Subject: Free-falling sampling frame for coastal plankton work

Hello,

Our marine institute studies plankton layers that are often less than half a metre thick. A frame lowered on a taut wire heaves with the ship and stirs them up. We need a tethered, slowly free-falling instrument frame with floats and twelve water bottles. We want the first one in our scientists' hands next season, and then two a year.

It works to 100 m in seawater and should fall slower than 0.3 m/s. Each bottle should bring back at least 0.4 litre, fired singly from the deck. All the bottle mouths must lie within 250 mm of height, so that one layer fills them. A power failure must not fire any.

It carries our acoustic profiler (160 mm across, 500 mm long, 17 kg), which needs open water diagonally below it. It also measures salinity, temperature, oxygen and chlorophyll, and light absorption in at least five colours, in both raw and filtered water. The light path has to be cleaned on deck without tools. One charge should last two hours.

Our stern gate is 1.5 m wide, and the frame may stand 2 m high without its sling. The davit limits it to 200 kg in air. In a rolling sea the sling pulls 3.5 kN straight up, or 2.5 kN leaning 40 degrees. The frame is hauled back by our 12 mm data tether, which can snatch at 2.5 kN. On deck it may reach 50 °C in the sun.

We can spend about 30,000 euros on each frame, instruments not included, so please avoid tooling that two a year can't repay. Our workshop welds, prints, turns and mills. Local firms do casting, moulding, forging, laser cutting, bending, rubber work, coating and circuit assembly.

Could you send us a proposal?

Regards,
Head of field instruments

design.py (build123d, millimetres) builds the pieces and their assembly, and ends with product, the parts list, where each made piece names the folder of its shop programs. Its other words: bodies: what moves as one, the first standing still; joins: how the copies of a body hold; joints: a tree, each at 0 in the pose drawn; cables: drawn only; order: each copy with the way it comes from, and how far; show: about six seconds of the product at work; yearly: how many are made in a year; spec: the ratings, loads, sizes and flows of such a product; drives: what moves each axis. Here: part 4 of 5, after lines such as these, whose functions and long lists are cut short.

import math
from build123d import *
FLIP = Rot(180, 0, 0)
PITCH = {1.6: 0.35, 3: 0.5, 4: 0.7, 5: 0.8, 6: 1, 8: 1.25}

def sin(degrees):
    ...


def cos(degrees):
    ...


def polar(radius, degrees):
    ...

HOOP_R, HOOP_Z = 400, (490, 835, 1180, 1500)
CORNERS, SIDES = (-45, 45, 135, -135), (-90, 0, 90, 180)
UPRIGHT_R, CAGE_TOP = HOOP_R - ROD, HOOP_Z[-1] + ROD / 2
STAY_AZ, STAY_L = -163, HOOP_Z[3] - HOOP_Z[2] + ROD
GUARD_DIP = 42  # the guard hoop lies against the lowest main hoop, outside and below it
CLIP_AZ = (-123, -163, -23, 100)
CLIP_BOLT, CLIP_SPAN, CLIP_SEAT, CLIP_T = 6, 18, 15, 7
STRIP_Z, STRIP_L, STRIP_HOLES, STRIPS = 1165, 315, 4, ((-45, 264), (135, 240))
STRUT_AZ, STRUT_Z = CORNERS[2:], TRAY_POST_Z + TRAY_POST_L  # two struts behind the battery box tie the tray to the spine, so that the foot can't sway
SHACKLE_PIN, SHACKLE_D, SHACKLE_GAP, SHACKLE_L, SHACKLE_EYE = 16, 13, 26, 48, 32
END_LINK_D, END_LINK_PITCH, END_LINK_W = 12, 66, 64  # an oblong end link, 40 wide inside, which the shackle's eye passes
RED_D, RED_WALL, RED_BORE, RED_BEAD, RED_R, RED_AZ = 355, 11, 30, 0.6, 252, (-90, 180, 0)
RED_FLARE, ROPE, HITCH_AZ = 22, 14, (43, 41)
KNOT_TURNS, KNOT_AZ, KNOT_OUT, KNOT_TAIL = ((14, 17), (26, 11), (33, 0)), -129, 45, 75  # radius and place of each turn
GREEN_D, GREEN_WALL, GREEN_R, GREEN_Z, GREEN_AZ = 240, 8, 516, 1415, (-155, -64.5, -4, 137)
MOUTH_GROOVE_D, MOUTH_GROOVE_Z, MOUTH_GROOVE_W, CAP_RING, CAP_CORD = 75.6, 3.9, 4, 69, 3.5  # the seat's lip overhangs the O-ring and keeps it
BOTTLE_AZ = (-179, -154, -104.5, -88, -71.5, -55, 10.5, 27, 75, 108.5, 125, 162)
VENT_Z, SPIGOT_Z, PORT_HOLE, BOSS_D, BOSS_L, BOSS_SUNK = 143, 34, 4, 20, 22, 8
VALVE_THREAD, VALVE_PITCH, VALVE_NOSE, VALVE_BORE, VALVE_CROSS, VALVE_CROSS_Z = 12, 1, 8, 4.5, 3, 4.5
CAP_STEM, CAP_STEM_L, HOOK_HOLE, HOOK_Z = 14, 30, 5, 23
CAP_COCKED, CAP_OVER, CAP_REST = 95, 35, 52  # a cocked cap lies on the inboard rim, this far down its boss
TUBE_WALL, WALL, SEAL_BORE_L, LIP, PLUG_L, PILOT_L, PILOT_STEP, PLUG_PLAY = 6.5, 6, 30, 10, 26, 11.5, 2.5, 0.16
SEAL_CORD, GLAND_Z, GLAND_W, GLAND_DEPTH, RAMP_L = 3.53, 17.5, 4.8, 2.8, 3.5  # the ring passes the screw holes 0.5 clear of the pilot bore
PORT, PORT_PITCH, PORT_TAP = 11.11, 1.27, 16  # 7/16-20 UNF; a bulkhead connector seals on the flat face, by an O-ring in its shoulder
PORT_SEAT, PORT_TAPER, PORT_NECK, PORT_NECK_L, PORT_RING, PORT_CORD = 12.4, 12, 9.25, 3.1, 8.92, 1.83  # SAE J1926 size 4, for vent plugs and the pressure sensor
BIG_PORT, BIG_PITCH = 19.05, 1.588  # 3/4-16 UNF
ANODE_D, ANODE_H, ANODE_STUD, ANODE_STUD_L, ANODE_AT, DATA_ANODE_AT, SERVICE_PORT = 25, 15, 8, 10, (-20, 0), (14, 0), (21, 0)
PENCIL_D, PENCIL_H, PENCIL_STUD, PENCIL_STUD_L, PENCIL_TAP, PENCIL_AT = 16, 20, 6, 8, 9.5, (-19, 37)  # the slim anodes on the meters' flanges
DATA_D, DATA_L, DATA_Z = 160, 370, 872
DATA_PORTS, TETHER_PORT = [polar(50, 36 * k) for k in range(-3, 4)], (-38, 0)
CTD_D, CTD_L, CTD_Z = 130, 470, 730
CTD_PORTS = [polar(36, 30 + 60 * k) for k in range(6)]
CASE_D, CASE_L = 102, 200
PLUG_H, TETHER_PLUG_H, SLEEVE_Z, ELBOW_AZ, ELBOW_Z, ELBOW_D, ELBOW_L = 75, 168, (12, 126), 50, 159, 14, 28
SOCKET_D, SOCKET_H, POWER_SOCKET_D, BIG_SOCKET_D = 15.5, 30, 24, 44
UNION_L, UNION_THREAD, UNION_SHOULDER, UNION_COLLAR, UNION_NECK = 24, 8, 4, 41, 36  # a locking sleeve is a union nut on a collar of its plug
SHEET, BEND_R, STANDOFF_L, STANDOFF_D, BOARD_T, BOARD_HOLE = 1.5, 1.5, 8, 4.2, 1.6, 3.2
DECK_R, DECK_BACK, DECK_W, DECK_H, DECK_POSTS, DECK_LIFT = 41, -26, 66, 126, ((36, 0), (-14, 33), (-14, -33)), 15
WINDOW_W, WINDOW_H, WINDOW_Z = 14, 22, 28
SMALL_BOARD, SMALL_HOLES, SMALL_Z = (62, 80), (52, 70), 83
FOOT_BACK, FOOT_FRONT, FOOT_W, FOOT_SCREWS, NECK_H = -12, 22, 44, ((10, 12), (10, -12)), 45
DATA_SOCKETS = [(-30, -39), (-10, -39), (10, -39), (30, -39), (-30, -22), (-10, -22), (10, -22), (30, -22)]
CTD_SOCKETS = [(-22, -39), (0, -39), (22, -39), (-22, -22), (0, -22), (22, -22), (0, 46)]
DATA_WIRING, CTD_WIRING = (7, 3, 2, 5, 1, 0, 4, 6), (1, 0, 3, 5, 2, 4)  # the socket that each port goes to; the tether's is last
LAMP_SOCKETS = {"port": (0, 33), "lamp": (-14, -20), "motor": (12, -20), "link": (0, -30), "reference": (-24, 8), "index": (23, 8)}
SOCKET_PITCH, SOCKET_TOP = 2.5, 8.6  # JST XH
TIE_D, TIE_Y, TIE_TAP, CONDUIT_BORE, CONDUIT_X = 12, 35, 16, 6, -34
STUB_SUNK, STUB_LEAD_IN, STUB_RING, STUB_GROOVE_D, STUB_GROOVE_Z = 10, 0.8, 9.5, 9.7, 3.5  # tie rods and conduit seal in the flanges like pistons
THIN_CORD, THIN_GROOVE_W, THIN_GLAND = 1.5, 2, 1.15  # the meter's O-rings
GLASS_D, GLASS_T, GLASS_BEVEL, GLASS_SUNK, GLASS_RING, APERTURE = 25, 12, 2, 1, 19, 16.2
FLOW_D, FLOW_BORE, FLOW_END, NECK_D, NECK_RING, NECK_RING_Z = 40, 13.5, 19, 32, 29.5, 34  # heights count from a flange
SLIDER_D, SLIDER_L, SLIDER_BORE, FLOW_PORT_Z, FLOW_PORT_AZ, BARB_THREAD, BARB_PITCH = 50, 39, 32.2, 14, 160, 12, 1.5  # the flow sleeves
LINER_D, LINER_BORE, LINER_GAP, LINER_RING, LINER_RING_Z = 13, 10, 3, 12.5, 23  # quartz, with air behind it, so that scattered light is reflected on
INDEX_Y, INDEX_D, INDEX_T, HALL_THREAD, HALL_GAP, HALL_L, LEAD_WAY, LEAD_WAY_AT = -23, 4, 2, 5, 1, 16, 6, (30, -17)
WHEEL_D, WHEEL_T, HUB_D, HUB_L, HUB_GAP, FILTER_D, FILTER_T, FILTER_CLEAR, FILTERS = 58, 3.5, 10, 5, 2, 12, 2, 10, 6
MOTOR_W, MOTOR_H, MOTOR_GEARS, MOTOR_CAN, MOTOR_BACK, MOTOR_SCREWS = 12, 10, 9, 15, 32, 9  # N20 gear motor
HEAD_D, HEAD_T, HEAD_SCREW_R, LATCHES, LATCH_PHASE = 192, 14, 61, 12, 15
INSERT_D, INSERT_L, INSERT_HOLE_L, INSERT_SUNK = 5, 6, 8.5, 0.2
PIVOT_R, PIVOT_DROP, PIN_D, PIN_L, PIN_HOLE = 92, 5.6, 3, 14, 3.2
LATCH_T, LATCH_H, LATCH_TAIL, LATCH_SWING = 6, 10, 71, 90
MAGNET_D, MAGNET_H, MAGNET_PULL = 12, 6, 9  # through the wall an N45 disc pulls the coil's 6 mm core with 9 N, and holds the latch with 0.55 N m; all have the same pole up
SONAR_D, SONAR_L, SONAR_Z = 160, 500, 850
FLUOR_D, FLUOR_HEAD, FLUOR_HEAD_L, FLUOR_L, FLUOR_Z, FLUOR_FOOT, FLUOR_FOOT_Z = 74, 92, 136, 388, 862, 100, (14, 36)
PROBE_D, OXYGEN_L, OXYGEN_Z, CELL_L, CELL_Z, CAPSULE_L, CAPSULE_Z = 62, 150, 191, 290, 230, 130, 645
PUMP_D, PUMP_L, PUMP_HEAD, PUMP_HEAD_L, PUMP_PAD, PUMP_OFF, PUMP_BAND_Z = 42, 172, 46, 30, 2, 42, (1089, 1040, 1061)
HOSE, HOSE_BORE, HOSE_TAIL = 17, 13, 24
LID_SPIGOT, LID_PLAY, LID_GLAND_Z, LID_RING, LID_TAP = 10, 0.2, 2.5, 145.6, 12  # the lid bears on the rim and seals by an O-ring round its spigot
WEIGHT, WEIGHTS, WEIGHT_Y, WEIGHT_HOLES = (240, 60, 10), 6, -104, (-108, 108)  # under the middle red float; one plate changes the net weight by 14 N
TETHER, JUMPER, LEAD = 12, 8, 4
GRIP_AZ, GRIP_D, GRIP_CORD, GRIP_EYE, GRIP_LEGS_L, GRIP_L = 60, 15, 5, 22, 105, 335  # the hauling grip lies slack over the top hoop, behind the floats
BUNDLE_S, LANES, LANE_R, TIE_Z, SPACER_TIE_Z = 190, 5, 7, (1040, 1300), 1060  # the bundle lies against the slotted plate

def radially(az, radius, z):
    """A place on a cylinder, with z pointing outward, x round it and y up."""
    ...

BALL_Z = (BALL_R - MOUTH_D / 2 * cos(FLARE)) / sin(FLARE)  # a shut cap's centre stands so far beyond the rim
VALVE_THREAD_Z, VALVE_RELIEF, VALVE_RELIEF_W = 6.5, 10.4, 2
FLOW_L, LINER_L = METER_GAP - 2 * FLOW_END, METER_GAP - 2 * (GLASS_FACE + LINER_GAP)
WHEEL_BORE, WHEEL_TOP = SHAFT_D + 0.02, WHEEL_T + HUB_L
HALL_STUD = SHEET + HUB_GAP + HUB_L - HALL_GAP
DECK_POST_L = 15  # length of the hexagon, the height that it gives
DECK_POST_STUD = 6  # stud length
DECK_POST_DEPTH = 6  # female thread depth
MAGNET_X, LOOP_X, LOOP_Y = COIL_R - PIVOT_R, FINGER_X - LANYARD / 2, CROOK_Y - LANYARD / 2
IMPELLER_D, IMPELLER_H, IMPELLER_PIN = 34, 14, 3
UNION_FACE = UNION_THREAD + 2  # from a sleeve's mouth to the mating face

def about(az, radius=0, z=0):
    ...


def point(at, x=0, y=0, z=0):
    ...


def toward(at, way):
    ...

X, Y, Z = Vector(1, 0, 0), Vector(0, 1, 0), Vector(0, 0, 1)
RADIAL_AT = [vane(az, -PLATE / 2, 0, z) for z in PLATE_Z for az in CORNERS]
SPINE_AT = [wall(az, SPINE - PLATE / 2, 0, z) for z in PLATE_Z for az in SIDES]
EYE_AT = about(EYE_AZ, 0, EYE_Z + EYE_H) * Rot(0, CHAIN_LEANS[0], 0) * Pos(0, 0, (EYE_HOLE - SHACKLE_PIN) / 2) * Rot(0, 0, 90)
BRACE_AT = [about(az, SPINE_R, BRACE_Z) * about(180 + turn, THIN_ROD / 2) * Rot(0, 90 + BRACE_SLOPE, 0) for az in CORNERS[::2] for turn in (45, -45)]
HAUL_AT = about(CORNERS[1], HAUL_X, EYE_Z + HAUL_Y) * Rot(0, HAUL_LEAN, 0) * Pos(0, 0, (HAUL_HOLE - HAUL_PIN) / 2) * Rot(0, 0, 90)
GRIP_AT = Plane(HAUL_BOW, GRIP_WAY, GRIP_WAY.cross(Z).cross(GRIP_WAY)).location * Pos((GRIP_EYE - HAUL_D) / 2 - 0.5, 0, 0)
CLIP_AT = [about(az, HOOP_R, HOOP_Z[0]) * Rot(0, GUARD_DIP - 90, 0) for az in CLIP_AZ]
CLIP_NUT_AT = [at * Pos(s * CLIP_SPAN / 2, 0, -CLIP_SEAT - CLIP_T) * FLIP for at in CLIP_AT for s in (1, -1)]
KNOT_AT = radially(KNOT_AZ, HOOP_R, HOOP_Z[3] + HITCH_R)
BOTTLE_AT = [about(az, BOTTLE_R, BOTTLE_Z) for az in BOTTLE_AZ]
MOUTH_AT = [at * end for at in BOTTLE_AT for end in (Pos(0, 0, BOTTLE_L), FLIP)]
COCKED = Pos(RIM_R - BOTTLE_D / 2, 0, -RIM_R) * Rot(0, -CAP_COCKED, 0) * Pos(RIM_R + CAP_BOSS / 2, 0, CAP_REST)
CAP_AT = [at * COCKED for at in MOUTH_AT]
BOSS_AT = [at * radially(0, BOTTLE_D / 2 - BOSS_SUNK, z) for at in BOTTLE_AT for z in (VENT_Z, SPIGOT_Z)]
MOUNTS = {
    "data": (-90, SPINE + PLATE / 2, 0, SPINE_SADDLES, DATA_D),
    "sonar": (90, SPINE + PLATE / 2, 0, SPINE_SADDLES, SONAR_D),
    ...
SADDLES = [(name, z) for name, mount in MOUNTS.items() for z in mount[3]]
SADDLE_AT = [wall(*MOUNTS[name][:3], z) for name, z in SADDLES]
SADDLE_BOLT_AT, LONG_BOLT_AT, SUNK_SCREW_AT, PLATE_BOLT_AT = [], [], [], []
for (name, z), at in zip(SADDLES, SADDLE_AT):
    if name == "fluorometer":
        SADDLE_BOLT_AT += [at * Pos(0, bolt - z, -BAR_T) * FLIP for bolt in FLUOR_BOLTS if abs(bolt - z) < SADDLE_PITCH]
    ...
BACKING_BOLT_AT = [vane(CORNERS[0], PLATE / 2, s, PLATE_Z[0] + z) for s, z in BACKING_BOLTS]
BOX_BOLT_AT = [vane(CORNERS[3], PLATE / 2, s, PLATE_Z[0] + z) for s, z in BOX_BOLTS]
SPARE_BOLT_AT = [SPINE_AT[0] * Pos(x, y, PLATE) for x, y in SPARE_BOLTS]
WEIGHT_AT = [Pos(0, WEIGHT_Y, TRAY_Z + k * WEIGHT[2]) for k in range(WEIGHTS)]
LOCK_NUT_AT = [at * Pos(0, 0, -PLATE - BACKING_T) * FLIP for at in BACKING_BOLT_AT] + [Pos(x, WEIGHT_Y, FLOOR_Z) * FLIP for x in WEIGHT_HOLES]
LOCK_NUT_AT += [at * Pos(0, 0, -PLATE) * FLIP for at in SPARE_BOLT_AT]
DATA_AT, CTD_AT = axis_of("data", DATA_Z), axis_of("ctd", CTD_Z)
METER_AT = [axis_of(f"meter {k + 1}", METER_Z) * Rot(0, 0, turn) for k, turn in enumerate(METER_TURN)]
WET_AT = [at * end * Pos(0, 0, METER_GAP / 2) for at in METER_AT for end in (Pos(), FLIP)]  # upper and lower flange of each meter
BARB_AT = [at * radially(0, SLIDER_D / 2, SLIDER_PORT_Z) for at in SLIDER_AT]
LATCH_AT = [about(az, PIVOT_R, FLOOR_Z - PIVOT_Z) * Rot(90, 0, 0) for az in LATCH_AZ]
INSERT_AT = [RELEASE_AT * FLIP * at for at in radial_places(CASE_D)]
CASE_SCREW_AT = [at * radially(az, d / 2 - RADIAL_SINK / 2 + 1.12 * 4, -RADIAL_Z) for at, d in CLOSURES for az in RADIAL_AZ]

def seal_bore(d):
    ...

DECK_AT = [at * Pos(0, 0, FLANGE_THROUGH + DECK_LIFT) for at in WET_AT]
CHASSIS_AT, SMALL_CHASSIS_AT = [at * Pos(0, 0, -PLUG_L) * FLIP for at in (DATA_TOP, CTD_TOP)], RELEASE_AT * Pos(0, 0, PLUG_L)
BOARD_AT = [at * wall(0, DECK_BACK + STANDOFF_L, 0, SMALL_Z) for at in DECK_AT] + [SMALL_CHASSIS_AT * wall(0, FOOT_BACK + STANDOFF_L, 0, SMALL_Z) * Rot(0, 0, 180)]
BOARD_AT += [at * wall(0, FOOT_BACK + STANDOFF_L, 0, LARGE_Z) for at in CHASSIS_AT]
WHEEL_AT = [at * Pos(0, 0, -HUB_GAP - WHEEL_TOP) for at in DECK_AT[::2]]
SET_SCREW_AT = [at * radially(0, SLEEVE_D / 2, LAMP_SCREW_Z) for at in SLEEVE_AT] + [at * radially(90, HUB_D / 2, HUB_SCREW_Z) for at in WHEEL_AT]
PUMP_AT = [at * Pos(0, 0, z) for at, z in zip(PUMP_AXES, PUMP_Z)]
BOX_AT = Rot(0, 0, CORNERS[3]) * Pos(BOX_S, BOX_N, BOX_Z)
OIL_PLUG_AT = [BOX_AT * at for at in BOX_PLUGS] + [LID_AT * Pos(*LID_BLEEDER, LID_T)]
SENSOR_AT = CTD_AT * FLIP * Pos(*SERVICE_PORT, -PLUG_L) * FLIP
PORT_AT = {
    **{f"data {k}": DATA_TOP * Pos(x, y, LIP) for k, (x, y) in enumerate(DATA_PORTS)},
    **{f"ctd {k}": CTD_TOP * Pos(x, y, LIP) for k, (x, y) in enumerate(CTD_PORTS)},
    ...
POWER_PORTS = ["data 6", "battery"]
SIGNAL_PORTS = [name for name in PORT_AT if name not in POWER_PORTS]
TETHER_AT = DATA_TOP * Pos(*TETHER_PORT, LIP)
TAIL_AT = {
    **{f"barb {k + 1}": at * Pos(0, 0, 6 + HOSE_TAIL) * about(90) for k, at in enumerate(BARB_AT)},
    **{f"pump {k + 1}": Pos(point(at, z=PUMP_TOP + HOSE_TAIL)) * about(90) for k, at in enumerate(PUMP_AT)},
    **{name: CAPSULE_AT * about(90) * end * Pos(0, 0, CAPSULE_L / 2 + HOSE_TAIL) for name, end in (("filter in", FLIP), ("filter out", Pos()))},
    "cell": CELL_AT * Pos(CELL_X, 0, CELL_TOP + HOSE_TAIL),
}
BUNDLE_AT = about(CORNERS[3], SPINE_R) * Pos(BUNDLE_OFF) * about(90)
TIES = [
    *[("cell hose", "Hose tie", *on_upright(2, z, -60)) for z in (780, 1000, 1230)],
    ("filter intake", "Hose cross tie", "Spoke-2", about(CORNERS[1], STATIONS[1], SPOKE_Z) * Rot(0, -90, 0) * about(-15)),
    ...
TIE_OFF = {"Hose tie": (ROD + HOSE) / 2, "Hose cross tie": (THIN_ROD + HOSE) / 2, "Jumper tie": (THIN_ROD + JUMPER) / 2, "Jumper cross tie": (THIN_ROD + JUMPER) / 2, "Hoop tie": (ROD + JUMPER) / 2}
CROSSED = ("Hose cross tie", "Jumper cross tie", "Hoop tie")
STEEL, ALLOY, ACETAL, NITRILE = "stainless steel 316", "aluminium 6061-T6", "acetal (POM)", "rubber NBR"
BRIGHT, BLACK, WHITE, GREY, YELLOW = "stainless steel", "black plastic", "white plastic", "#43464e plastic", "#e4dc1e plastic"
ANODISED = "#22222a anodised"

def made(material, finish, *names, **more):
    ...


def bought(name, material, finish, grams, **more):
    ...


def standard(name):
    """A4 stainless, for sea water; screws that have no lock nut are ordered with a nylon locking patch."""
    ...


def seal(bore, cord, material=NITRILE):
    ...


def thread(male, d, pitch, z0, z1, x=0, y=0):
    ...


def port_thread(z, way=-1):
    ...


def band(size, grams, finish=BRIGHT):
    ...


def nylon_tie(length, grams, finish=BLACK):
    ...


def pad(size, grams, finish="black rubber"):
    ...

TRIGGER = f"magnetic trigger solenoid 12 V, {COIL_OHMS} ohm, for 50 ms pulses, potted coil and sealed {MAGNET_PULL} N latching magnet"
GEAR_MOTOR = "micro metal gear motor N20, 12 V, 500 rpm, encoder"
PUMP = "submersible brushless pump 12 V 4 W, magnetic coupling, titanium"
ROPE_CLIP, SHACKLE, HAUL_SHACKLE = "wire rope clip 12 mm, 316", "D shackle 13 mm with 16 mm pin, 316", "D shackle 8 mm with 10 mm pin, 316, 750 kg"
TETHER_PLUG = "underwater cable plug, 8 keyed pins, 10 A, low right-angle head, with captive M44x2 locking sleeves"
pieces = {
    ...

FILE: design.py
    **made(ALLOY, "white paint", "CTD tube", "CTD lid", "CTD base"),
    **made("aluminium 5052-H32", "aluminium", "Optics chassis", "Board chassis", "Release chassis"),
    **made("FR4", "green plastic", "Data board", "CTD board", "Release board", "Lamp board", "Detector board"),
    **made("PVC", YELLOW, "Battery case", "Case foot", "Battery lid"),
    **made(NITRILE, "black rubber", "Battery collar", "Rod block", "Bar block"),
    "Clip bolt": bought(ROPE_CLIP, STEEL, BRIGHT, 20, threads=[thread(True, CLIP_BOLT, 1, -CLIP_SEAT, -CLIP_SEAT - CLIP_T - 8, s * CLIP_SPAN / 2) for s in (1, -1)]),
    "Clip bridge": bought("bridge for a " + ROPE_CLIP, STEEL, BRIGHT, 16),
    "Shackle": bought(SHACKLE, STEEL, BRIGHT, 255),
    "Shackle pin": bought(SHACKLE, STEEL, BRIGHT, 110),
    "Tether shackle": bought(HAUL_SHACKLE, STEEL, BRIGHT, 62),
    "Tether shackle pin": bought(HAUL_SHACKLE, STEEL, BRIGHT, 26),
    "Lifting chain": bought("lifting chain 10 x 28, grade 60, 12 links and an oblong end link 12 x 66 x 40, 3200 kg", STEEL, "blackened steel", 985),
    "Red float": bought("centre-hole trawl float 355 mm, 400 m", "ABS", "#d8503c plastic", 4750),
    "Green float": bought("two-ear trawl float 240 mm, 400 m", "ABS", "#58d888 plastic", 1500),
    "Float rope": bought("polyester rope 14 mm, 1.8 m, knotted", "rope", "#b4aca0 fabric", 230),
    "Rope knot": bought("polyester rope 14 mm, 1.2 m, knotted", "rope", "#b4aca0 fabric", 150),
    "Foam block": bought("syntactic foam trim block 85 x 65 x 70, taped", "foam", "#b8a070 plastic", 130),
    "Lashing": bought("polyester cord 5 mm, knotted", "cord", "white fabric", 2.5),
    "Tether grip": bought("woven wire hauling grip for 12 mm cable, 316, single offset eye, 10 kN", STEEL, BRIGHT, 110),
    "Snap hook": bought("wire snap hook with hooked gate, 1.6 x 42, 316, 60 kg", STEEL, BRIGHT, 1.9),
    "Bundle tie": bought("nylon bundle tie, 4.8 wide", "PA6", WHITE, 0.9, flexible=True),
    "Harness tie": nylon_tie(200, 1.1), "Spacer tie": nylon_tie(300, 1.5), "Jumper tie": nylon_tie(200, 0.8),
    "Jumper cross tie": nylon_tie(200, 0.9), "Hoop tie": nylon_tie(200, 0.9), "Hose tie": nylon_tie(200, 1), "Hose cross tie": nylon_tie(200, 1.1),
    "Hose clip": bought("worm-drive hose clip 12 to 20 x 9, 316", STEEL, BRIGHT, 8),
    "Bottle band": band("90 to 110 x 20, black sleeved", 36, BLACK),
    "Large band": band("165 to 190 x 12.7", 46), "CTD band": band("135 to 160 x 12.7, black sleeved", 40, BLACK), "Meter band": band("110 to 130 x 12.7", 35), "Slim band": band("80 to 100 x 12.7", 30),
    "Probe band": band("70 to 90 x 12.7", 27), "Rod band": band("50 to 70 x 12.7", 20), "Bar band": band("40 to 60 x 12.7", 19), "Box band": band("200 to 230 x 12.7, two screws", 64),
    "Large pad": pad("150 x 24 x 1", 14), "CTD pad": pad("120 x 24 x 1", 11), "Meter pad": pad("95 x 24 x 1", 9), "Slim pad": pad("68 x 24 x 1", 6.5), "Probe pad": pad("56 x 24 x 1", 5.5),
    "Pump pad": pad("38 x 32 x 2", 10, "white rubber"),
    "Upper strap": bought("adhesive rubber tape 38 x 1, wound", "rubber EPDM", "black rubber", 18),
    "Lower strap": bought("rubber strap 14 x 1 with buckle", "rubber EPDM", "black rubber", 11),
    "Data fender": bought("adhesive rubber fender strip 32 x 12, wound", "rubber EPDM", "black rubber", 210),
    "Lid gasket": bought(f"O-ring {LID_RING} x {SEAL_CORD}, laid round the lid's spigot", NITRILE, "black rubber", 5.6),
    "Cap O-ring": seal(CAP_RING, CAP_CORD, "silicone"),  # 30 Shore A, so that the closing cord's 35 N squeeze it by an eighth
    "Data O-ring": seal(seal_bore(DATA_D), SEAL_CORD), "CTD O-ring": seal(seal_bore(CTD_D), SEAL_CORD), "Case O-ring": seal(seal_bore(CASE_D), SEAL_CORD),
    "Tie O-ring": seal(STUB_RING, THIN_CORD), "Conduit O-ring": seal(STUB_RING, THIN_CORD), "Window O-ring": seal(GLASS_RING, THIN_CORD),
    "Sleeve O-ring": seal(NECK_RING, THIN_CORD), "Liner O-ring": seal(LINER_RING, THIN_CORD), "Port O-ring": seal(PORT_RING, PORT_CORD),
    "Latch pin": bought(f"centre-grooved pin ISO 8742 {PIN_D} x {PIN_L}, A4", STEEL, BRIGHT, 0.8),
    "Trigger coil": bought(TRIGGER, "copper", "copper", 20),
    "Trigger magnet": bought(TRIGGER, "steel", BLACK, 5.1),
    "Wheel motor": bought(GEAR_MOTOR, "steel", "zinc steel", 10.5, threads=[thread(False, 1.6, 0.35, 0, -1.5, s * MOTOR_SCREWS / 2) for s in (1, -1)]),
    "Wheel shaft": bought(GEAR_MOTOR, "steel", "steel", 1.5),
    "Pump motor": bought(PUMP, "titanium grade 2", "titanium", 560, threads=port_thread(0, 1)),
    "Pump head": bought(PUMP, ACETAL, WHITE, 48),
    "Pump impeller": bought(PUMP, ACETAL, BLACK, 16),
    "Window": bought("fused silica window 25 x 12, bevelled", "glass", "clear", 12.6),
    "Flow liner": bought("fused quartz tube 13 x 10 x 247", "glass", "clear", 29),
    "Lens": bought("plano-convex lens 8 mm, 12 mm focus", "glass", "clear", 0.3),
    "Beam splitter": bought("beam splitter cube 10 mm, 70 to 30", "glass", "clear", 2.5),
    "Diffuser": bought("opal glass diffuser 16 x 1.5", "glass", WHITE, 0.8),
    "Optical filter": bought("band-pass interference filter 12 x 2", "glass", "#7030a0 plastic", 0.6),
    "Lamp": bought("lens-end tungsten lamp 5 V 0.25 A in an 8 mm base", "glass", "brass", 3),
    "Photodiode": bought("silicon photodiode, 100 mm2, in a 16 mm can", "steel", "nickel", 4),
    "Reference diode": bought("silicon photodiode BPW34", "PC", "clear", 0.1),
    "Grommet": bought("rubber grommet, 4 bore, for a 6 hole in 1.5 sheet", NITRILE, "black rubber", 0.2),
    "Index magnet": bought("neodymium disc magnet 4 x 2", "steel", "nickel", 0.2),
    "Index switch": bought("Hall switch 5 V, open collector, M5 barrel", "brass", "nickel", 4, threads=[thread(True, HALL_THREAD, PITCH[HALL_THREAD], 0, -HALL_STUD)]),
    "Pressure sensor": bought("strain gauge pressure sensor 20 bar, 5 V, 7/16-20 SAE J1926", STEEL, BRIGHT, 110, threads=[thread(True, PORT, PORT_PITCH, -PORT_NECK_L, -12)]),
    "Acoustic profiler": bought("six-frequency acoustic plankton profiler 12 V 5 W, 160 x 500, with 45 degree head", "aluminium", ANODISED, 17000, threads=port_thread(SONAR_L)),
    "Fluorometer": bought("chlorophyll fluorometer 12 V 1 W", ACETAL, BLACK, 3200, threads=port_thread(FLUOR_L)),
    "Oxygen sensor": bought("dissolved oxygen sensor 12 V 0.1 W", ACETAL, BLACK, 700, threads=port_thread(OXYGEN_L)),
    "Conductivity sensor": bought("ducted temperature and conductivity sensor 12 V 0.5 W", "aluminium", ANODISED, 1500, threads=port_thread(CELL_L)),
    "Filter capsule": bought("filter capsule 0.2 micron, 13 mm hose tails", "PP", WHITE, 110),
    "Hose barb": bought("hose barb fitting M12x1.5, hose 13 mm, nylon", "PA6", BLACK, 4, threads=[thread(True, BARB_THREAD, BARB_PITCH, 0, -8)]),  # sealed with PTFE tape
    "Deck post": bought("male-female hexagon standoff M3 x 15 + 6, 5.5 across flats, brass", "brass", "brass", 3.34,
                        threads=[thread(True, 3, 0.5, -0.75, -DECK_POST_STUD), thread(False, 3, 0.5, DECK_POST_L, DECK_POST_L - DECK_POST_DEPTH)]),
    "Bulkhead connector": bought("wet-mate bulkhead connector, 6 keyed pins, 10 A, 7/16-20, with face O-ring", STEEL, BRIGHT, 40,
                                 threads=[thread(True, PORT, PORT_PITCH, 0, -13), thread(True, SOCKET_D, 1, 8, 18)]),
    "Cable plug": bought("wet-mate cable plug, 6 keyed pins, 10 A, with locking sleeve", "PA6", BLACK, 28, threads=[thread(False, SOCKET_D, 1, 8, 18)]),
    "Power bulkhead": bought("wet-mate bulkhead connector, 2 keyed pins, 25 A, 7/16-20, with face O-ring", STEEL, BRIGHT, 75,
                             threads=[thread(True, PORT, PORT_PITCH, 0, -13), thread(True, POWER_SOCKET_D, 1.5, 8, 18)]),
    "Power plug": bought("wet-mate cable plug, 2 keyed pins, 25 A, with locking sleeve", "PA6", BLACK, 55, threads=[thread(False, POWER_SOCKET_D, 1.5, 8, 18)]),
    "Tether bulkhead": bought("underwater bulkhead connector, 8 keyed pins, 10 A, 3/4-16, with face O-ring", "PA6-GF30", BLACK, 130,
                              threads=[thread(True, BIG_PORT, BIG_PITCH, 0, -17), thread(True, BIG_SOCKET_D, 2, SLEEVE_Z[0], SLEEVE_Z[0] + UNION_THREAD)]),
    "Tether plug": bought(TETHER_PLUG, "PA6", BLACK, 260, threads=[thread(True, BIG_SOCKET_D, 2, SLEEVE_Z[1], SLEEVE_Z[1] + UNION_THREAD)]),
    "Locking sleeve": bought(TETHER_PLUG, ACETAL, "#c02828 plastic", 75, threads=[thread(False, BIG_SOCKET_D, 2, 0, UNION_THREAD)]),
    "Vent plug": bought("hexagon vent plug 7/16-20 SAE J1926", STEEL, BRIGHT, 20, threads=[thread(True, PORT, PORT_PITCH, -PORT_NECK_L, -12)]),
    "Anode": bought("zinc anode 25 x 15 with M8 stud", "zinc", "zinc", 54, threads=[thread(True, ANODE_STUD, PITCH[ANODE_STUD], 0, -ANODE_STUD_L)]),
    "Flange anode": bought("zinc pencil anode 16 x 20 with M6 stud", "zinc", "zinc", 29, threads=[thread(True, PENCIL_STUD, PITCH[PENCIL_STUD], 0, -PENCIL_STUD_L)]),
    "Trim weight": bought("coated lead trim plate 240 x 60 x 10, two 6.6 holes", "lead", "dark grey paint", 1615),
    "Battery": bought("lead-acid battery 6 V 9 Ah, absorbed electrolyte, 98 x 56 x 118 high, F1 tabs", "ABS", BLACK, 1450),  # its valves are taken out and its cells topped up with the box's oil
    "Fuse holder": bought("blade fuse holder 32 V with screw ear and 7.5 A fuse", "PA6", BLACK, 9),
    "Compensator": bought("oil compensator 250 ml with bladder and gas relief valve, 7/16-20, with face O-ring", ACETAL, BLACK, 150, threads=[thread(True, PORT, PORT_PITCH, 0, -12)]),
    "Standoff": {"bought": f"STANDOFF M3x{STANDOFF_L}"}, "Sealing washer": {"bought": "NYLON M5"},
    **{name: standard(size) for name, size in {
        "Clip nut": "ISO4032 M6", "Insert": f"INSERT M4x{INSERT_L}", "Head screw": "ISO4762 M6x16", "Case screw": "ISO10642 M4x12", "Tie screw": "ISO4762 M6x40", "Deck screw": "ISO7045 M3x6",
        "Board screw": "ISO7045 M3x6", "Sleeve nut": "ISO4035 M10x0.75", "Motor screw": "ISO7045 M1.6x3", "Set screw": "ISO4026 M3x4", "Chassis screw": "ISO4762 M4x10", "Saddle bolt": "ISO4017 M6x16",
        "Long bolt": "ISO4017 M6x25", "Backing bolt": "ISO4017 M6x25", "Backing washer": "ISO7089 M6", "Plate bolt": "ISO4017 M6x20", "Spare bolt": "ISO4017 M6x16",
        "Sunk screw": "ISO10642 M6x20", "Weight bolt": "ISO4017 M6x80", "Lock nut": "ISO7040 M6", "Lid screw": "ISO4762 M4x25",
        "Holder screw": "ISO4762 M4x12", "Oil plug": "ISO7045 M5x8", "Lid washer": "ISO7089 M4", "Window screw": "ISO10642 M3x10", "Index nut": "ISO4035 M5"}.items()},
}


# ---- Joins ----


def one(name, k=0):
    return f"{name}-{k + 1}"


def some(name, count, first=0):
    return [one(name, k) for k in range(first, first + count)]


def joined(how, copy, *others):
    return [[copy, other, how] for other in others]


RADIAL_PLATES = ["Meter plate-1", *some("Radial plate", 2), "Battery plate-1", *some("Radial plate", 3, 2), "Slotted plate-1"]
SPINE_PLATES = ["Front plate-1", *some("Spine plate", 7)]
RAILS, TRAY_WALLS = ["Rail-1", "CTD rail-1", "Rail-2"], ["Tray wall-1", "Sensor wall-1", *some("Tray wall", 2, 1)]
joins = []

for k in range(4):  # corner k lies between sides k and k + 1
    upright, post, tray_post = one("Upright", k), one("Spine post", k), one("Tray post", k)
    plates, sides = RADIAL_PLATES[k::4], (k, (k + 1) % 4)
    joins += joined("weld", upright, "Base hoop-1", *some("Main hoop", 4), *some("Carrier hoop", 2), *plates, one("Knee brace", k), one("Spoke", k), one("Foot brace", k))
    joins += joined("weld", post, *plates, *[SPINE_PLATES[s + level] for s in sides for level in (0, 4)], one("Knee brace", k), one("Eye wing", k // 2) if k % 2 else "Lifting eye-1")
    joins += joined("weld", tray_post, one("Spoke", k), one("Foot brace", k), *[TRAY_WALLS[s] for s in sides])
    joins += joined("weld", one("Spine brace", k), one("Spine post", k - k % 2), one("Spine post", 1 if k in (1, 2) else 3))
    joins += joined("weld", one("Perforated upright", k), *some("Main hoop", 4))
    joins += joined("clamp", one("Clip bolt", k), "Main hoop-1") + joined("clamp", one("Clip bridge", k), "Guard hoop-1")
    for ear in some("Lashing", 2, 2 * k):
        joins += joined("tie", ear, one("Green float", k), "Main hoop-4")
joins += joined("weld", "Tray floor-1", *TRAY_WALLS, *some("Hanger", 2), "Fairlead ring-1") + joined("weld", "Lifting eye-1", *some("Eye wing", 2)) + joined("weld", "Stay-1", *some("Main hoop", 2, 2))
joins += joined("weld", "Perforated strip-1", RADIAL_PLATES[4]) + joined("weld", "Perforated strip-2", RADIAL_PLATES[6])
joins += joined("linked", "Shackle pin-1", "Lifting eye-1") + joined("linked", "Tether shackle pin-1", "Eye wing-1")
joins += joined("linked", "Lifting chain-1", "Shackle-1")  # its last links only; the rest goes to the ship's crane
joins += joined("linked", "Tether grip-1", "Tether shackle-1")  # hauled, it stands up between the floats, and the tether behind it stays slack to the plug
joins += joined("linked", "Rope knot-1", "Main hoop-4") + joined("glue", "Data fender-1", "Data tube-1")
joins += joined("glue", "Foam block-1", "Red float-3")  # taped on
for k in range(3):
    joins += joined("weld", RAILS[k], *SPINE_PLATES[k::4])
    joins += joined("weld", one("Float rest", k), *[one("Spine post", (SIDES.index(RED_AZ[k]) - j) % 4) for j in (0, 1)])
    joins += joined("linked", one("Float rope", k), one("Red float", k), "Main hoop-4")  # knotted at the float and hitched to the hoop
    joins += joined("press", one("Insert", k), "Release head-1")  # knurled
    joins += joined("press", one("Pump pad", k), one("Pump motor", k))  # stretched on, like every pad
    joins += joined("clamp", one("Rod band", k) if k < 2 else "Bar band-1", one("Pump pad", k), "Upright-4" if k < 2 else "Perforated upright-2")
    joins += joined("glue", one("Rod block", k) if k < 2 else "Bar block-1", one("Pump pad", k))
for k in range(len(BOTTLE_AZ)):
    joins += joined("weld", one("Bottle seat", k), *some("Carrier hoop", 2)) + joined("glue", one("Bottle", k), *some("Port boss", 2, 2 * k))  # solvent cement
    joins += joined("glue", one("Trigger coil", k), "Release head-1") + joined("glue", one("Trigger magnet", k), one("Latch", k))  # potted in epoxy
    joins += joined("press", one("Latch pin", k), one("Latch", k))
    for j in (2 * k, 2 * k + 1):
        joins += joined("clamp", one("Bottle band", j), one("Bottle", k), one("Bottle seat", k)) + joined("press", one("Cap O-ring", j), one("Bottle", k))
for k in range(4):
    joins += joined("snap", one("Sleeve clip", k), one("Flow tube", k // 2)) + joined("press", one("Sleeve O-ring", 4 + k), one("Flow tube", k // 2))
    joins += joined("press", one("Window", k), one("Window ring", k))
    joins += joined("press", one("Flow sleeve", k), one("Sleeve O-ring", k), one("Sleeve O-ring", 4 + k)) + joined("press", one("Liner O-ring", k), one("Flow liner", k // 2))  # the squeezed rings grip them
for k in range(2):
    joins += joined("glue", one("Filter wheel", k), *some("Optical filter", FILTERS, FILTERS * k), one("Index magnet", k))
    joins += joined("press", one("Battery collar", k), *some("Battery", 2), "Battery case-1" if k else "Case foot-1")
    joins += joined("weld", one("Tray strut", k), one("Tray post", 2 + k), one("Spine post", 2 + k))
    joins += joined("glue", one("Beam splitter", k), one("Window", 2 * k), one("Reference diode", k)) + joined("glue", one("Lens", k), one("Lamp sleeve", k))  # optical cement
CHASSIS = some("Optics chassis", 4) + ["Release chassis-1"] + some("Board chassis", 2)
BOARDS = ["Lamp board-1", "Detector board-1", "Lamp board-2", "Detector board-2", "Release board-1", "Data board-1", "CTD board-1"]
for k, chassis in enumerate(CHASSIS):
    joins += joined("press", chassis, *some("Standoff", 4, 4 * k))
HELD = {"data": ["Data tube-1"] * 2, "sonar": ["Acoustic profiler-1"] * 2, "ctd": ["CTD tube-1"] * 2, "meter 1": ["Case tube-2", "Case tube-1"], "meter 2": ["Case tube-4", "Case tube-3"],
        "fluorometer": ["Fluorometer-1"] * 2, "oxygen": ["Oxygen sensor-1"], "cell": ["Conductivity sensor-1"], "capsule": ["Filter capsule-1"]}
PADS, BANDS = {name: [] for name in MOUNTS}, {name: [] for name in MOUNTS}
for k, (name, z) in enumerate(SADDLES):
    d = MOUNTS[name][4]
    kind, count = {DATA_D: "Large", CTD_D: "CTD", CASE_D: "Meter", FLUOR_D: "Slim", PROBE_D: "Probe"}[d], sum(MOUNTS[other][4] == d for other, _ in SADDLES[:k])
    PADS[name].append(one(f"{kind} pad", count))
    BANDS[name].append(one(f"{kind} band", count))
    joins += joined("press", PADS[name][-1], HELD[name][MOUNTS[name][3].index(z)]) + joined("clamp", BANDS[name][-1], PADS[name][-1], one("Saddle", k))
joins += joined("glue", "Case foot-1", "Battery case-1")  # solvent cement
joins += joined("glue", "Upper strap-1", "Battery case-1") + joined("tie", "Lower strap-1", "Case foot-1") + joined("clamp", "Box band-1", "Upper strap-1", "Upright-4")
TIE_NAMES = [one(kind, sum(row[1] == kind for row in TIES[:k])) for k, (_, kind, *_) in enumerate(TIES)]
joins += [[name, member, "tie"] for name, (_, _, member, _) in zip(TIE_NAMES, TIES)] + joined("tie", "Harness tie-1", "Slotted plate-1") + joined("tie", "Spacer tie-1", "Spine post-4")


# ---- Axes and drives ----

bodies, joints, drives = {"cage": []}, [], []


def hinge(name, parts, at, axis, body=None, **more):
    bodies[body or name] = parts
    joints.append({"name": name, "type": "hinge", "on": "cage", "moves": body or name, "at": point(at), "axis": toward(at, axis), **more})


CAPS, HOOKS, TILTS = [[f"{end} {kind} {k + 1}" for k in range(len(BOTTLE_AZ)) for end in ("upper", "lower")] for kind in ("cap", "hook", "cap tilt")]
LATCH_HOLD = round(MAGNET_PULL * -MAGNET_X / 1000, 2)
for k, at in enumerate(LATCH_AT):  # the coil only cancels the magnet: the lanyards flip the latch and a hand resets it; the rating is the magnet's hold
    hinge(f"latch {k + 1}", [one("Latch", k), one("Trigger magnet", k), one("Latch pin", k)], at, Z, range=[0, LATCH_SWING])
    drives.append({"joint": f"latch {k + 1}", "by": [one("Trigger coil", k), one("Trigger magnet", k)], "rated": LATCH_HOLD, "peak": LATCH_HOLD, "speed": 1400})
# A cap has no pin. Cocked, the cord and the lanyard hold its boss on the inboard rim; fired, the cord drags it over the rim into the seat, which centres its ball.
CAP_SWING, HOOK_OPEN, HOOK_SHUT = CAP_COCKED + CAP_OVER, Vector(point(COCKED, z=HOOK_Z)), Vector(0, 0, BALL_Z + HOOK_Z)
CAP_POLE = (HOOK_OPEN + HOOK_SHUT) / 2 + Y.cross(HOOK_SHUT - HOOK_OPEN) / 2 * cos(CAP_SWING / 2) / sin(CAP_SWING / 2)
for k, at in enumerate(MOUTH_AT):
    hinge(CAPS[k], [one("Snap hook", k)], at * Pos(CAP_POLE), Y, HOOKS[k], range=[0, CAP_SWING], after={TILTS[k]: -CAP_OVER}, slack=True)
    hinge(TILTS[k], [one("Bottle cap", k)], CAP_AT[k] * Pos(0, 0, HOOK_Z), Y, CAPS[k], on=HOOKS[k], slack=True)
VALVES = [(f"{kind.lower()} {k + 1}", one(kind, k)) for k in range(len(BOTTLE_AZ)) for kind in ("Vent", "Spigot")]
for (name, part), at in zip(VALVES, BOSS_AT):
    hinge(name, [part], at, Z, type="screw", pitch=VALVE_PITCH, range=[0, 360 * math.ceil((BOSS_L - VALVE_THREAD_Z) / VALVE_PITCH)], comes_out=True)
for k, at in enumerate(WHEEL_AT):
    hinge(f"filter wheel {k + 1}", [one("Filter wheel", k), one("Wheel shaft", k), one("Set screw", 2 + k), one("Index magnet", k), *some("Optical filter", FILTERS, FILTERS * k)], at * Pos(0, 0, WHEEL_TOP), Z)
    drives.append({"joint": f"filter wheel {k + 1}", "by": [one("Wheel motor", k), one("Wheel shaft", k)], "rated": 0.006, "peak": 0.025, "speed": 2520})
for k, at in enumerate(PUMP_AT):
    hinge(f"pump {k + 1}", [one("Pump impeller", k)], at * Pos(0, 0, PUMP_L + IMPELLER_H / 2), Z)
    drives.append({"joint": f"pump {k + 1}", "by": [one("Pump motor", k), one("Pump impeller", k)], "rated": 0.008, "peak": 0.02, "speed": 18000})


# ---- Order of assembly ----


def put(names, at=Pos(), way=Z, travel=30):
    return {"put": [names] if isinstance(names, str) else names, "from": toward(at, way), "travel": travel}


def each(name, places, first=0, way=Z, travel=30):
    return [put(one(name, first + k), at, way, travel) for k, at in enumerate(places)]


def in_turn(names, places, way=Z):
    return [put(name, at, way) for name, at in zip(names, places)]


def wound(names, how="wound"):
    return {"put": [names] if isinstance(names, str) else names, "in_place": how}


def group(name, first, *steps):
    return {"group": name, "steps": [{"put": [first] if isinstance(first, str) else first}, *steps]}


def brought(name, at, *moves):
    """Several straight moves, from its seat outward, along the axes of a place."""
    return {"put": [name], "path": [[round(Vector(move).length * v, 3) for v in toward(at, move)] for move in moves]}


def lowered(name, at, way, aside, travel=1000):
    """Brought into the cage along its axis, beside its seat, then pushed home."""
    return {"put": [name], "path": [[aside * v for v in toward(at, way)], [0, 0, travel]]}


RINGS = some("Data O-ring", 2) + some("CTD O-ring", 2) + some("Case O-ring", 10)
CONNECTORS = {name: (one(socket_name, k), one(plug_name, k)) for ports, socket_name, plug_name in ((SIGNAL_PORTS, "Bulkhead connector", "Cable plug"), (POWER_PORTS, "Power bulkhead", "Power plug"))
              for k, name in enumerate(ports)}


def ringed(k):
    return wound(RINGS[k], "opened")


def screwed(k):
    return each("Case screw", CASE_SCREW_AT[3 * k:3 * k + 3], 3 * k, travel=15)


def sockets(*names):
    return [put(CONNECTORS[name][0], PORT_AT[name], travel=20) for name in names]


def with_rings(name, *rings):
    """A piece is given its O-rings on the bench."""
    return group(name.lower(), name, wound(list(rings), "opened"))


def clinched(k):
    return put(some("Standoff", 4, 4 * k), BOARD_AT[k], -Z, 12)


def boarded(k):
    return [put(BOARDS[k], BOARD_AT[k], travel=70), put(some("Board screw", 4, 4 * k), BOARD_AT[k], travel=70)]


order = [{"put": ["Base hoop-1"]}, put(some("Upright", 4))]
CORNER_AT, SIDE_AT = [about(az) for az in CORNERS], [about(az) for az in SIDES]
order += [*each("Foot brace", CORNER_AT, way=Y), *each("Spoke", CORNER_AT, way=Y), put(some("Tray post", 4), travel=200), put(some("Tray strut", 2)), *each("Knee brace", CORNER_AT, way=Y)]
order += [*in_turn(TRAY_WALLS, SIDE_AT, X), put("Tray floor-1", way=-Z, travel=90), put(["Fairlead ring-1", *some("Hanger", 2)], way=-Z)]
order += [put(some("Spine post", 4)), *in_turn(RADIAL_PLATES, RADIAL_AT), *in_turn(SPINE_PLATES, SPINE_AT), *in_turn(RAILS, SIDE_AT, X)]
order += [*each("Spine brace", BRACE_AT, way=Y), put("Lifting eye-1", travel=100), put(some("Eye wing", 2), travel=100), *each("Perforated strip", [about(az) for az, _ in STRIPS], way=-Y)]
order += each("Float rest", [about(az) for az in RED_AZ], way=X)
order += [put(one("Main hoop", k), travel=CAGE_TOP + 20 - z) for k, z in enumerate(HOOP_Z)] + [*each("Perforated upright", SIDE_AT, way=-X), put("Stay-1", about(STAY_AZ), -X)]
order += [put("Guard hoop-1", way=-Z, travel=500), put("Carrier hoop-2", way=-Z, travel=320), put("Carrier hoop-1", way=-Z, travel=200), *each("Bottle seat", BOTTLE_AT, way=X)]
order += [*[brought(one("Clip bolt", k), about(az), (-45 * cos(GUARD_DIP), 0, 45 * sin(GUARD_DIP)), (0, 0, 60), (160, 0, 0)) for k, az in enumerate(CLIP_AZ)], *each("Clip bridge", CLIP_AT, way=-Z), *each("Clip nut", CLIP_NUT_AT)]

# Release
order += [group("release lid", "Case cap-5", ringed(13), *sockets("release"), put("Anode-7")), group("release chassis", CHASSIS[4], clinched(4))]
order += [group(f"latch {k + 1}", one("Latch", k), put(one("Trigger magnet", k))) for k in range(LATCHES)]
order += [group("release", "Release head-1", ringed(12), *each("Insert", INSERT_AT), put(some("Trigger coil", LATCHES), travel=45), put([f"@latch {k + 1}" for k in range(LATCHES)], way=-Z), *each("Latch pin", LATCH_AT, travel=15),
                put("@release chassis"), put(some("Chassis screw", 2, 4), travel=140), *boarded(4), put("Case tube-5", travel=170), *screwed(12), put("@release lid"), *screwed(13), put(CONNECTORS["release"][1]))]
order += [put("@release", way=-Z, travel=330), put(some("Head screw", 4))]

# Trim weights, down in front of the spine and over the tray's wall
OVER_WALL, TO_FRONT = STRUT_Z + 2, [(0, -150, 0), (0, 0, 1100)]
order += [brought(one("Trim weight", k), Pos(), (0, 0, OVER_WALL - at.position.Z), *TO_FRONT) for k, at in enumerate(WEIGHT_AT)]
order += [brought(one("Weight bolt", k), Pos(), (0, 0, 125), (-x / 4, 0, 0), *TO_FRONT) for k, x in enumerate(WEIGHT_HOLES)] + each("Lock nut", LOCK_NUT_AT[3:5], 3)

# Saddles
order += [group("backing", "Backing board-1", put("Saddle-7", SADDLE_AT[6]), put(some("Sunk screw", 2), SUNK_SCREW_AT[0])), put("@backing", RADIAL_AT[0], -Z),
          *each("Backing washer", BACKING_BOLT_AT), *each("Backing bolt", BACKING_BOLT_AT), *each("Lock nut", LOCK_NUT_AT[:3])]
order += [*each("Spare bolt", SPARE_BOLT_AT), *[brought(name, Pos(), (0, 20, 0), (0, 0, -100), (0, -400, 0)) for name in some("Lock nut", 2, 5)]]
order += [put("Packer-1", RADIAL_AT[0], -Z), *each("Saddle", SADDLE_AT[:6]), *each("Saddle", SADDLE_AT[7:], 7), *each("Long bolt", LONG_BOLT_AT), *each("Plate bolt", PLATE_BOLT_AT), *each("Saddle bolt", SADDLE_BOLT_AT[:18]),
          *[brought(name, Pos(), (-20, 0, 0), (0, 0, 110), (400, 0, 0)) for name in some("Saddle bolt", 2, 18)], *each("Saddle bolt", SADDLE_BOLT_AT[20:], 20)]

# Battery box
order += [group("battery", "Battery-1", put("Battery-2", BOX_AT, X), put("Battery collar-1", way=-Z), put("Battery collar-2", travel=60)),
          group("battery lid", "Battery lid-1", wound("Lid gasket-1", "opened"), *sockets("battery"), put("Compensator-1"), put("Fuse holder-1", way=-Z), put("Holder screw-1", way=-Z)),
          group("battery box", "Case foot-1", put("Battery case-1"), put("@battery", travel=260), put("@battery lid"), put(some("Lid washer", 4)), put(some("Lid screw", 4)),
                *each("Sealing washer", OIL_PLUG_AT), *each("Oil plug", OIL_PLUG_AT), wound(["Upper strap-1", "Lower strap-1"])),
          lowered("@battery box", BOX_AT, Y, 3), *each("Plate bolt", BOX_BOLT_AT, len(PLATE_BOLT_AT)), wound("Box band-1", "threaded")]

# Data unit and CTD
order += [with_rings(name, one("Port O-ring", k)) for k, name in enumerate([*some("Vent plug", 3), "Pressure sensor-1"])]
for k, (name, title, ports) in enumerate((("data", "Data", DATA_PORTS), ("ctd", "CTD", CTD_PORTS))):
    order += [group(f"{name} chassis", CHASSIS[5 + k], clinched(5 + k)),
              group(f"{name} lid", f"{title} lid-1", ringed(2 * k), *sockets(*[f"{name} {j}" for j in range(len(ports))]), *([] if k else [put("Tether bulkhead-1")]), put(one("Anode", 7 + k)),
                    put(f"@{name} chassis", way=-Z), put(some("Chassis screw", 2, 2 * k), way=-Z, travel=200), *boarded(5 + k)),
              group(name, f"{title} base-1", ringed(2 * k + 1), put("@pressure sensor-1") if k else put("@vent plug-1", way=-Z), put(one("Anode", k), way=-Z), put(f"{title} tube-1", travel=90), *screwed(2 * k + 1),
                    put(f"@{name} lid", travel=220), *screwed(2 * k), wound(PADS[name], "opened"), *([] if k else [wound("Data fender-1")]))]

# Absorption meters
for k in range(4):
    at, upper, m = WET_AT[k], k % 2 == 0, k // 2
    glazing = [put(one("Window O-ring", k), at, -Z), put(f"@window ring {k + 1}", at, -Z), put(some("Window screw", 3, 3 * k), at, -Z), put(one("Flange anode", k), at, -Z)]
    behind, optics = [put(one(name, m), at, travel=60) for name in ("Diffuser", "Photodiode", "Detector tube")], []
    if upper:
        order += [group(f"splitter {m + 1}", one("Beam splitter", m), put(one("Reference diode", m), at, X)),
                  group(f"wheel {m + 1}", one("Filter wheel", m), put([*some("Optical filter", FILTERS, FILTERS * m), one("Index magnet", m)]))]
        behind = [put(f"@splitter {m + 1}", at, travel=60)]
        optics = [wound(one("Grommet", m), "opened"), put(one("Lamp sleeve", m)), put(one("Sleeve nut", m), way=-Z), put(one("Lens", m), travel=40), put(one("Lamp", m)), put(one("Set screw", m), SET_SCREW_AT[m]),
                  put(one("Index switch", m)), put(one("Index nut", m), way=-Z), put([one("Wheel motor", m), one("Wheel shaft", m)]), put(some("Motor screw", 2, 2 * m), way=-Z),
                  put(f"@wheel {m + 1}", way=-Z), put(one("Set screw", 2 + m), SET_SCREW_AT[2 + m], travel=40)]
    order += [group(f"window ring {k + 1}", one("Window ring", k), put(one("Window", k), at), wound(one("Sleeve O-ring", k), "opened")), with_rings(one("Tie rod", k), *some("Tie O-ring", 2, 2 * k)),
              group(f"flange {k + 1}", one("Meter flange", k), ringed(4 + 2 * k), *glazing, *behind, put(some("Deck post", 3, 3 * k), at)),
              group(f"optics {k + 1}", CHASSIS[k], clinched(k), *optics), group(f"flow sleeve {k + 1}", one("Flow sleeve", k), put(one("Hose barb", k), BARB_AT[k])),
              group(f"cap {k + 1}", one("Case cap", k), ringed(5 + 2 * k), put(one("Anode", 2 + k), at), *(sockets(f"meter {m + 1}") if upper else [put(f"@vent plug-{2 + m}", at)]))]
for m in range(2):
    steps = [put([f"@tie rod-{2 * m + 1}", f"@tie rod-{2 * m + 2}", f"@conduit-{m + 1}", f"@flow tube {m + 1}"]), put(f"@flange {2 * m + 1}"), put(some("Sleeve clip", 2, 2 * m), METER_AT[m], X, 50)]
    for k in (2 * m + 1, 2 * m):
        at = WET_AT[k]
        steps += [put(some("Tie screw", 2, 2 * k), at, travel=60), put(f"@optics {k + 1}", at), put(some("Deck screw", 3, 3 * k), at, travel=140), *boarded(k),
                  put(one("Case tube", k), at, travel=180), *screwed(4 + 2 * k), put(f"@cap {k + 1}", at), *screwed(5 + 2 * k)]
    order += [with_rings(one("Conduit", m), *some("Conduit O-ring", 2, 2 * m)),
              group(f"flow tube {m + 1}", one("Flow tube", m), wound([*some("Liner O-ring", 2, 2 * m), *some("Sleeve O-ring", 2, 4 + 2 * m)], "opened"), put(one("Flow liner", m), travel=LINER_L),
                    put(f"@flow sleeve {2 * m + 1}"), put(f"@flow sleeve {2 * m + 2}", way=-Z)),
              group(f"meter {m + 1}", f"@flange {2 * m + 2}", *steps, wound(PADS[f"meter {m + 1}"], "opened"))]

# Instruments into the cage
for name in ("sonar", "fluorometer", "oxygen", "cell", "capsule"):
    order += [group(name, HELD[name][0], *(sockets(name) if name in PORT_AT else []), wound(PADS[name], "opened"))]
for name, (az, *_) in MOUNTS.items():
    order += [lowered(f"@{name}", about(az), X, 16 if name == "fluorometer" else 14) if len(HELD[name]) > 1 else put(f"@{name}", about(az), X, 60), wound(BANDS[name], "threaded")]
for k, at in enumerate(PUMP_AT):
    order += [group(f"pump {k + 1}", [one("Pump motor", k), one("Pump impeller", k), one("Pump head", k)], *sockets(f"pump {k + 1}"), wound(one("Pump pad", k), "opened"), put(one("Rod block", k) if k < 2 else "Bar block-1", at, -X)),
              put(f"@pump {k + 1}", at, X, 20), wound(one("Rod band", k) if k < 2 else "Bar band-1", "threaded")]

# Bottles, plugs, rigging and floats
for k, at in enumerate(BOTTLE_AT):
    order += [group(f"bottle {k + 1}", one("Bottle", k), wound(some("Cap O-ring", 2, 2 * k), "opened"), put(some("Port boss", 2, 2 * k), at, X), put([one("Vent", k), one("Spigot", k)], at, X)),
              put(f"@bottle {k + 1}", at, X), wound(some("Bottle band", 2, 2 * k), "threaded"), *each("Bottle cap", MOUTH_AT[2 * k:2 * k + 2], 2 * k, travel=45), wound(some("Snap hook", 2, 2 * k), "opened")]
order += [*[put(plug, PORT_AT[name], travel=25) for name, (_, plug) in CONNECTORS.items() if name != "release"], *each("Hose clip", TAIL_AT.values(), travel=40),
          wound([*some("Bundle tie", 2), "Harness tie-1", "Spacer tie-1", *TIE_NAMES], "tied")]
order += [put("Tether shackle-1", HAUL_AT, travel=50), wound("Tether grip-1", "threaded"), put("Tether shackle pin-1", HAUL_AT, X, 40)]
order += [put(some("Red float", 3), travel=200), wound(some("Float rope", 3), "tied"), wound("Rope knot-1", "tied"), put("Foam block-1")]
order += [*each("Green float", [about(az) for az in GREEN_AZ], way=X, travel=60), wound(some("Lashing", 8), "tied")]
eye_through_link = {**brought("Shackle-1", EYE_AT, (0, 0, END_LINK_D), (2 * SHACKLE_L, 0, 0)), "turn": {"at": point(EYE_AT, z=SHACKLE_L), "axis": toward(EYE_AT, Y), "angle": 90}}
order += [group("sling", "Lifting chain-1", eye_through_link), put("@sling", EYE_AT, travel=60), put("Shackle pin-1", EYE_AT, X, 60)]

# The tether is plugged in last, from the front and under the float
order += [{**brought("Tether plug-1", TETHER_AT, (0, 0, UNION_FACE + 2), (-70, 0, 0), (0, -450, 0)), "put": ["Tether plug-1", *some("Locking sleeve", 2)]}]


# ---- Cables, hoses and cords ----
#
# Rails
#   12 V battery rail: two 6 V 9 Ah blocks in series in the yellow box, fused at 7.5 A under its lid and at 5 A on the data board, which it keeps awake.
#     Its lead has two-pin plugs of its own, outside and on the board.
#   12 V switched rail, 3.2 A at most, and 3.8 A more during a trigger pulse: the data board's main switch. Its gate loop runs up the tether through the stop button on deck,
#     so the button cuts pumps, wheel motors and coils; the latches are held by their magnets and stay as they are.
#     One resettable fuse an outlet: CTD 2 A; release 1.5 A; meters and profiler 1.1 A each; fluorometer 0.2 A. A pulse is too short to trip one.
#   5 V rails: a regulator on the data, CTD and release boards (40 mA each), and a converter on each lamp board (0.3 A).
# Loads and inputs
#   Pumps 1 to 3, 0.35 A each (0.8 A peak): a low-side switch each on the CTD board, by the jumpers from CTD ports 2, 1 and 5.
#   Conductivity and oxygen sensors: counter and converter inputs of the CTD board, by the jumpers from CTD ports 0 and 4.
#   Pressure sensor: the CTD board's converter, by a lead inside its housing.
#   Wheel motors, 0.1 A (0.7 A stalled), with their encoders: a switch and two inputs on each lamp board, by a pair and a four-core lead.
#   Index switches, one pulse a turn: an input on each lamp board, by a three-core lead.
#   Lamps, 0.25 A at 5 V: a switch on each lamp board. Reference diodes: an amplifier on each lamp board, by a pair; a reading is signal over reference.
#   Trigger coils 1 to 12, 3.8 A behind fuses and leads (4.8 A on a stiff 12 V) for 50 ms, one at a time and three a second at most: a driver each on the release board, by a pair each.
#   CTD, meters, release and profiler share one RS-485 bus from the data board; the fluorometer goes to its converter; a second bus runs up the tether.
#     The data board terminates and biases both.

RUBBER, WIRE, RED, PALE, CLOUDY, LINE = "black rubber", "grey plastic", "red plastic", "#b8c8c4 plastic", "#c8c4d0 rubber", "#303038 plastic"


def laid(d, finish, *corners, body="cage", widest=8, stiff=0):
    """A cable along a polygon, with each corner rounded as widely as its legs and its stiff ends allow."""
    corners = [Vector(corner) for corner in corners]
    legs = [b - a for a, b in zip(corners, corners[1:])]
    room = [leg.length / 2 if 0 < k < len(legs) - 1 else leg.length - stiff for k, leg in enumerate(legs)]
    ways = [leg.normalized() for leg in legs]
    rows = [(corners[0], ways[0])]
    for k, corner in enumerate(corners[1:-1]):
        reach = min(room[k], room[k + 1], widest * d)
        rows += [(corner - ways[k] * reach, ways[k]), (corner + ways[k + 1] * reach, ways[k + 1])]
    rows.append((corners[-1], ways[-1]))
    rows = [row for k, row in enumerate(rows) if k == 0 or (row[0] - rows[k - 1][0]).length > 1]
    return {"d": d, "finish": finish, "through": [[body, point(Pos(at)), toward(Pos(), way)] for at, way in rows]}


def leaves(at, rise, z=0):
    """The end of a cable on a place's z axis, and its first corner."""
    return [point(at, z=z), point(at, z=z + rise)]


def lane(k, top):
    """A jumper's place in the bundle, which fans out under the lower tie."""
    return [point(BUNDLE_AT, *polar(-LANE_R, 360 * k / LANES), z) for z in (top, TIE_Z[0] - 55)]


def past(name, *reaches):
    """The corners before and after each tie of a hose or jumper; a negative reach runs against the tie's axis."""
    ties = [(kind, at) for other, kind, _, at in TIES if other == name]
    return [point(at * Pos(TIE_OFF[kind], 0) * Pos((Y if kind in CROSSED else Z) * side * reach)) for (kind, at), reach in zip(ties, reaches) for side in (-1, 1)]


def jumper(first, rise, corners, drop, last):
    return laid(JUMPER, RUBBER, *leaves(PORT_AT[first], rise, PLUG_H), *corners, *leaves(PORT_AT[last], drop, PLUG_H)[::-1])


def hose(finish, first, rise, corners, drop=0, last=None):
    """From one tail to another, or to an open end; it covers all but 4 mm of a tail."""
    def on_tail(name, reach):
        return leaves(TAIL_AT[name], reach + HOSE_TAIL - 4, 4 - HOSE_TAIL)

    return laid(HOSE, finish, *on_tail(first, rise), *corners, *(on_tail(last, drop)[::-1] if last else []), stiff=HOSE_TAIL - 4)


cables = [
    # The tether has an aramid core for 10 kN. From the plug it runs slack to the hauling grip; on deck the rest hangs down the right side of the cage
    laid(TETHER, YELLOW, *leaves(TETHER_AT * radially(ELBOW_AZ, ELBOW_L, ELBOW_Z), 45), (30, -60, 1400), (-15, 40, 1380), (5, 130, 1507), point(GRIP_AT, GRIP_LEGS_L - 45), point(GRIP_AT, GRIP_L + 55),
         (300, 345, 1455), (405, 165, 1340), (430, 0, 1280), (428, -45, 1140), (412, -95, 900), (410, -115, 560), (430, -105, 260), (502, 0, 126), (600, 90, TETHER / 2), (700, 190, TETHER / 2)),
    laid(ROPE, "#b4aca0 fabric", point(KNOT_AT, z=KNOT_OUT + KNOT_TURNS[0][1]), *[point(KNOT_AT, 0, -drop, KNOT_OUT + 60) for drop in (0, KNOT_TAIL)], widest=3),  # the tail of a hitch
    jumper("data 6", 40, lane(3, 1355), 55, "battery"),
    jumper("data 5", 55, [(-65, -125, 1350), *lane(4, 1345), *past("release", -20), (-45, -55, 750)], 75, "release"),
    jumper("data 4", 50, [(30, -110, 1375), *past("fluorometer", 40)], 65, "fluorometer"),
    jumper("data 3", 45, [(65, -135, 1365), (-20, -130, 1335), *past("meter 2", 50)], 45, "meter 2"),
    jumper("data 2", 65, [(115, -190, 1400), (120, -60, 1400), *past("sonar", -30), (40, 160, 1465)], 35, "sonar"),
    jumper("data 1", 55, [(90, -230, 1395), (90, -160, 1365), *past("ctd", 25)], 60, "ctd 3"),
    jumper("data 0", 75, [(60, -290, 1415), (110, -225, 1425), (60, -160, 1400), *past("meter 1", 35), (190, -120, 1440)], 45, "meter 1"),
    jumper("ctd 2", 50, [(40, -10, 1335), (-140, -70, 1365), *lane(1, 1375), (-200, -190, 915)], 50, "pump 1"),
    jumper("ctd 1", 75, [(40, 20, 1360), (-140, -55, 1405), *lane(2, 1395), (-165, -215, 910)], 45, "pump 2"),
    jumper("ctd 5", 50, [(330, 35, 1310), *past("pump 3", 70), (305, 45, 890)], 50, "pump 3"),
    jumper("ctd 4", 80, [(10, -35, 1365), (-50, -135, 1365), *lane(0, 1360), *past("oxygen", -35), (-95, -135, 660), *past("oxygen end", -60)], 35, "oxygen"),
    jumper("ctd 0", 50, [*past("cell", -65, -40, -45), (130, 60, 680)], 55, "cell"),
    # Water comes in low in the cage, passes a sensor, and leaves through a pump. Hoses have a 13 mm bore and are drawn solid
    # Ahead of a sensor they have no hole and rise all the way, so that air goes on with the flow
    hose(PALE, "filter in", 25, [*past("filter intake", -25), (295, -55, 410), *past("filter mouth", 45), (315, -55, 220)]),
    hose(RUBBER, "filter out", 65, [(300, 150, 805), (335, 20, 815)], 55, "barb 2"),
    hose(RUBBER, "barb 4", 110, past("meter 2 intake", -90, -40, -40)),
    # Behind it, a 0.5 mm hole at the top of the loop to the pump lets the air out
    hose(PALE, "cell", 20, [(250, -45, 480), (295, 170, 640), *past("cell hose", 70, 50, 90)], 95, "pump 3"),
    hose(RUBBER, "barb 1", 85, [(300, -50, 1240), *past("meter 1 hose", -40, -40), (-195, -170, 1360)], 90, "pump 2"),
    hose(RUBBER, "barb 3", 65, [(-280, -5, 1180), (-270, -130, 1485), *past("meter 2 hose", -30)], 20, "pump 1"),
]


def to_socket(board, at, drop, top=SOCKET_TOP):
    return leaves(BOARD_AT[board] * Pos(at), drop, top)[::-1]


def pair(d, beside, *corners, pitch=SOCKET_PITCH, **more):
    """Two cores, one socket pitch apart."""
    return [laid(d, colour, *[Vector(corner) + Vector(beside) * side * pitch / 2 for corner in corners], **more) for side, colour in ((1, RED), (-1, BLACK))]


def from_port(at, rise, stub=13):
    """From the back of a bulkhead connector, through the cap."""
    return leaves(at * FLIP, LIP + PLUG_L - stub + rise, stub)


def bight(deck, z):
    """Spare lead between a case cap and the board's socket at z, so that the cap comes out before it is unplugged."""
    return [point(deck, *corner) for corner in ((*SERVICE_PORT, z + 8), (26, -14, z - 40), (30, 26, z - 40), (30, 26, z))]

def link_core(m, k, colour):
    """From pin k of a lamp board's link socket to the same pin on the detector board; the four cores take half a turn in the conduit."""
    pin, turn, socket_x = (k - 1.5) * SOCKET_PITCH, 90 * k - 135, DECK_BACK + STANDOFF_L + 5
    upper, lower = [[point(deck, *corner) for corner in ((socket_x, pin, SMALL_Z + LAMP_SOCKETS["link"][1] - 4), (socket_x, pin, WINDOW_Z - x), (CONDUIT_X + x, y, WINDOW_Z - x))]
                    for deck, (x, y) in ((DECK_AT[2 * m], polar(1.4, turn)), (DECK_AT[2 * m + 1], polar(1.4, 180 - turn)))]
    return laid(1.2, colour, *upper, point(METER_AT[m] * Pos(CONDUIT_X, 0), *polar(1.4, turn + 90)), *lower[::-1])


# Leads inside the housings
for board, ports, sockets_at in ((5, [PORT_AT[f"data {k}"] for k in range(7)] + [TETHER_AT], [DATA_SOCKETS[k] for k in DATA_WIRING]), (6, [PORT_AT[f"ctd {k}"] for k in range(6)], [CTD_SOCKETS[k] for k in CTD_WIRING])):
    for port, at in zip(ports, sockets_at):
        x, y, _ = point(CHASSIS_AT[board - 5].inverse() * port)
        round_neck = [point(CHASSIS_AT[board - 5], across, math.copysign(FOOT_W - 4, y or 1), z) for across, z in ((FOOT_BACK, 36), (26, 62))] if x < FOOT_BACK else []
        cables.append(laid(LEAD, WIRE, *from_port(port, 12, 17 if port is TETHER_AT else 13), *round_neck, *to_socket(board, at, 24)))
spare = [point(CTD_AT, *polar(44, 90 * k), 130 + 11 * k) for k in range(1, 9)]  # enough to draw the board out of its tube
cables.append(laid(LEAD, WIRE, *leaves(SENSOR_AT, 45, 50), *spare, *to_socket(6, CTD_SOCKETS[6], 34)))
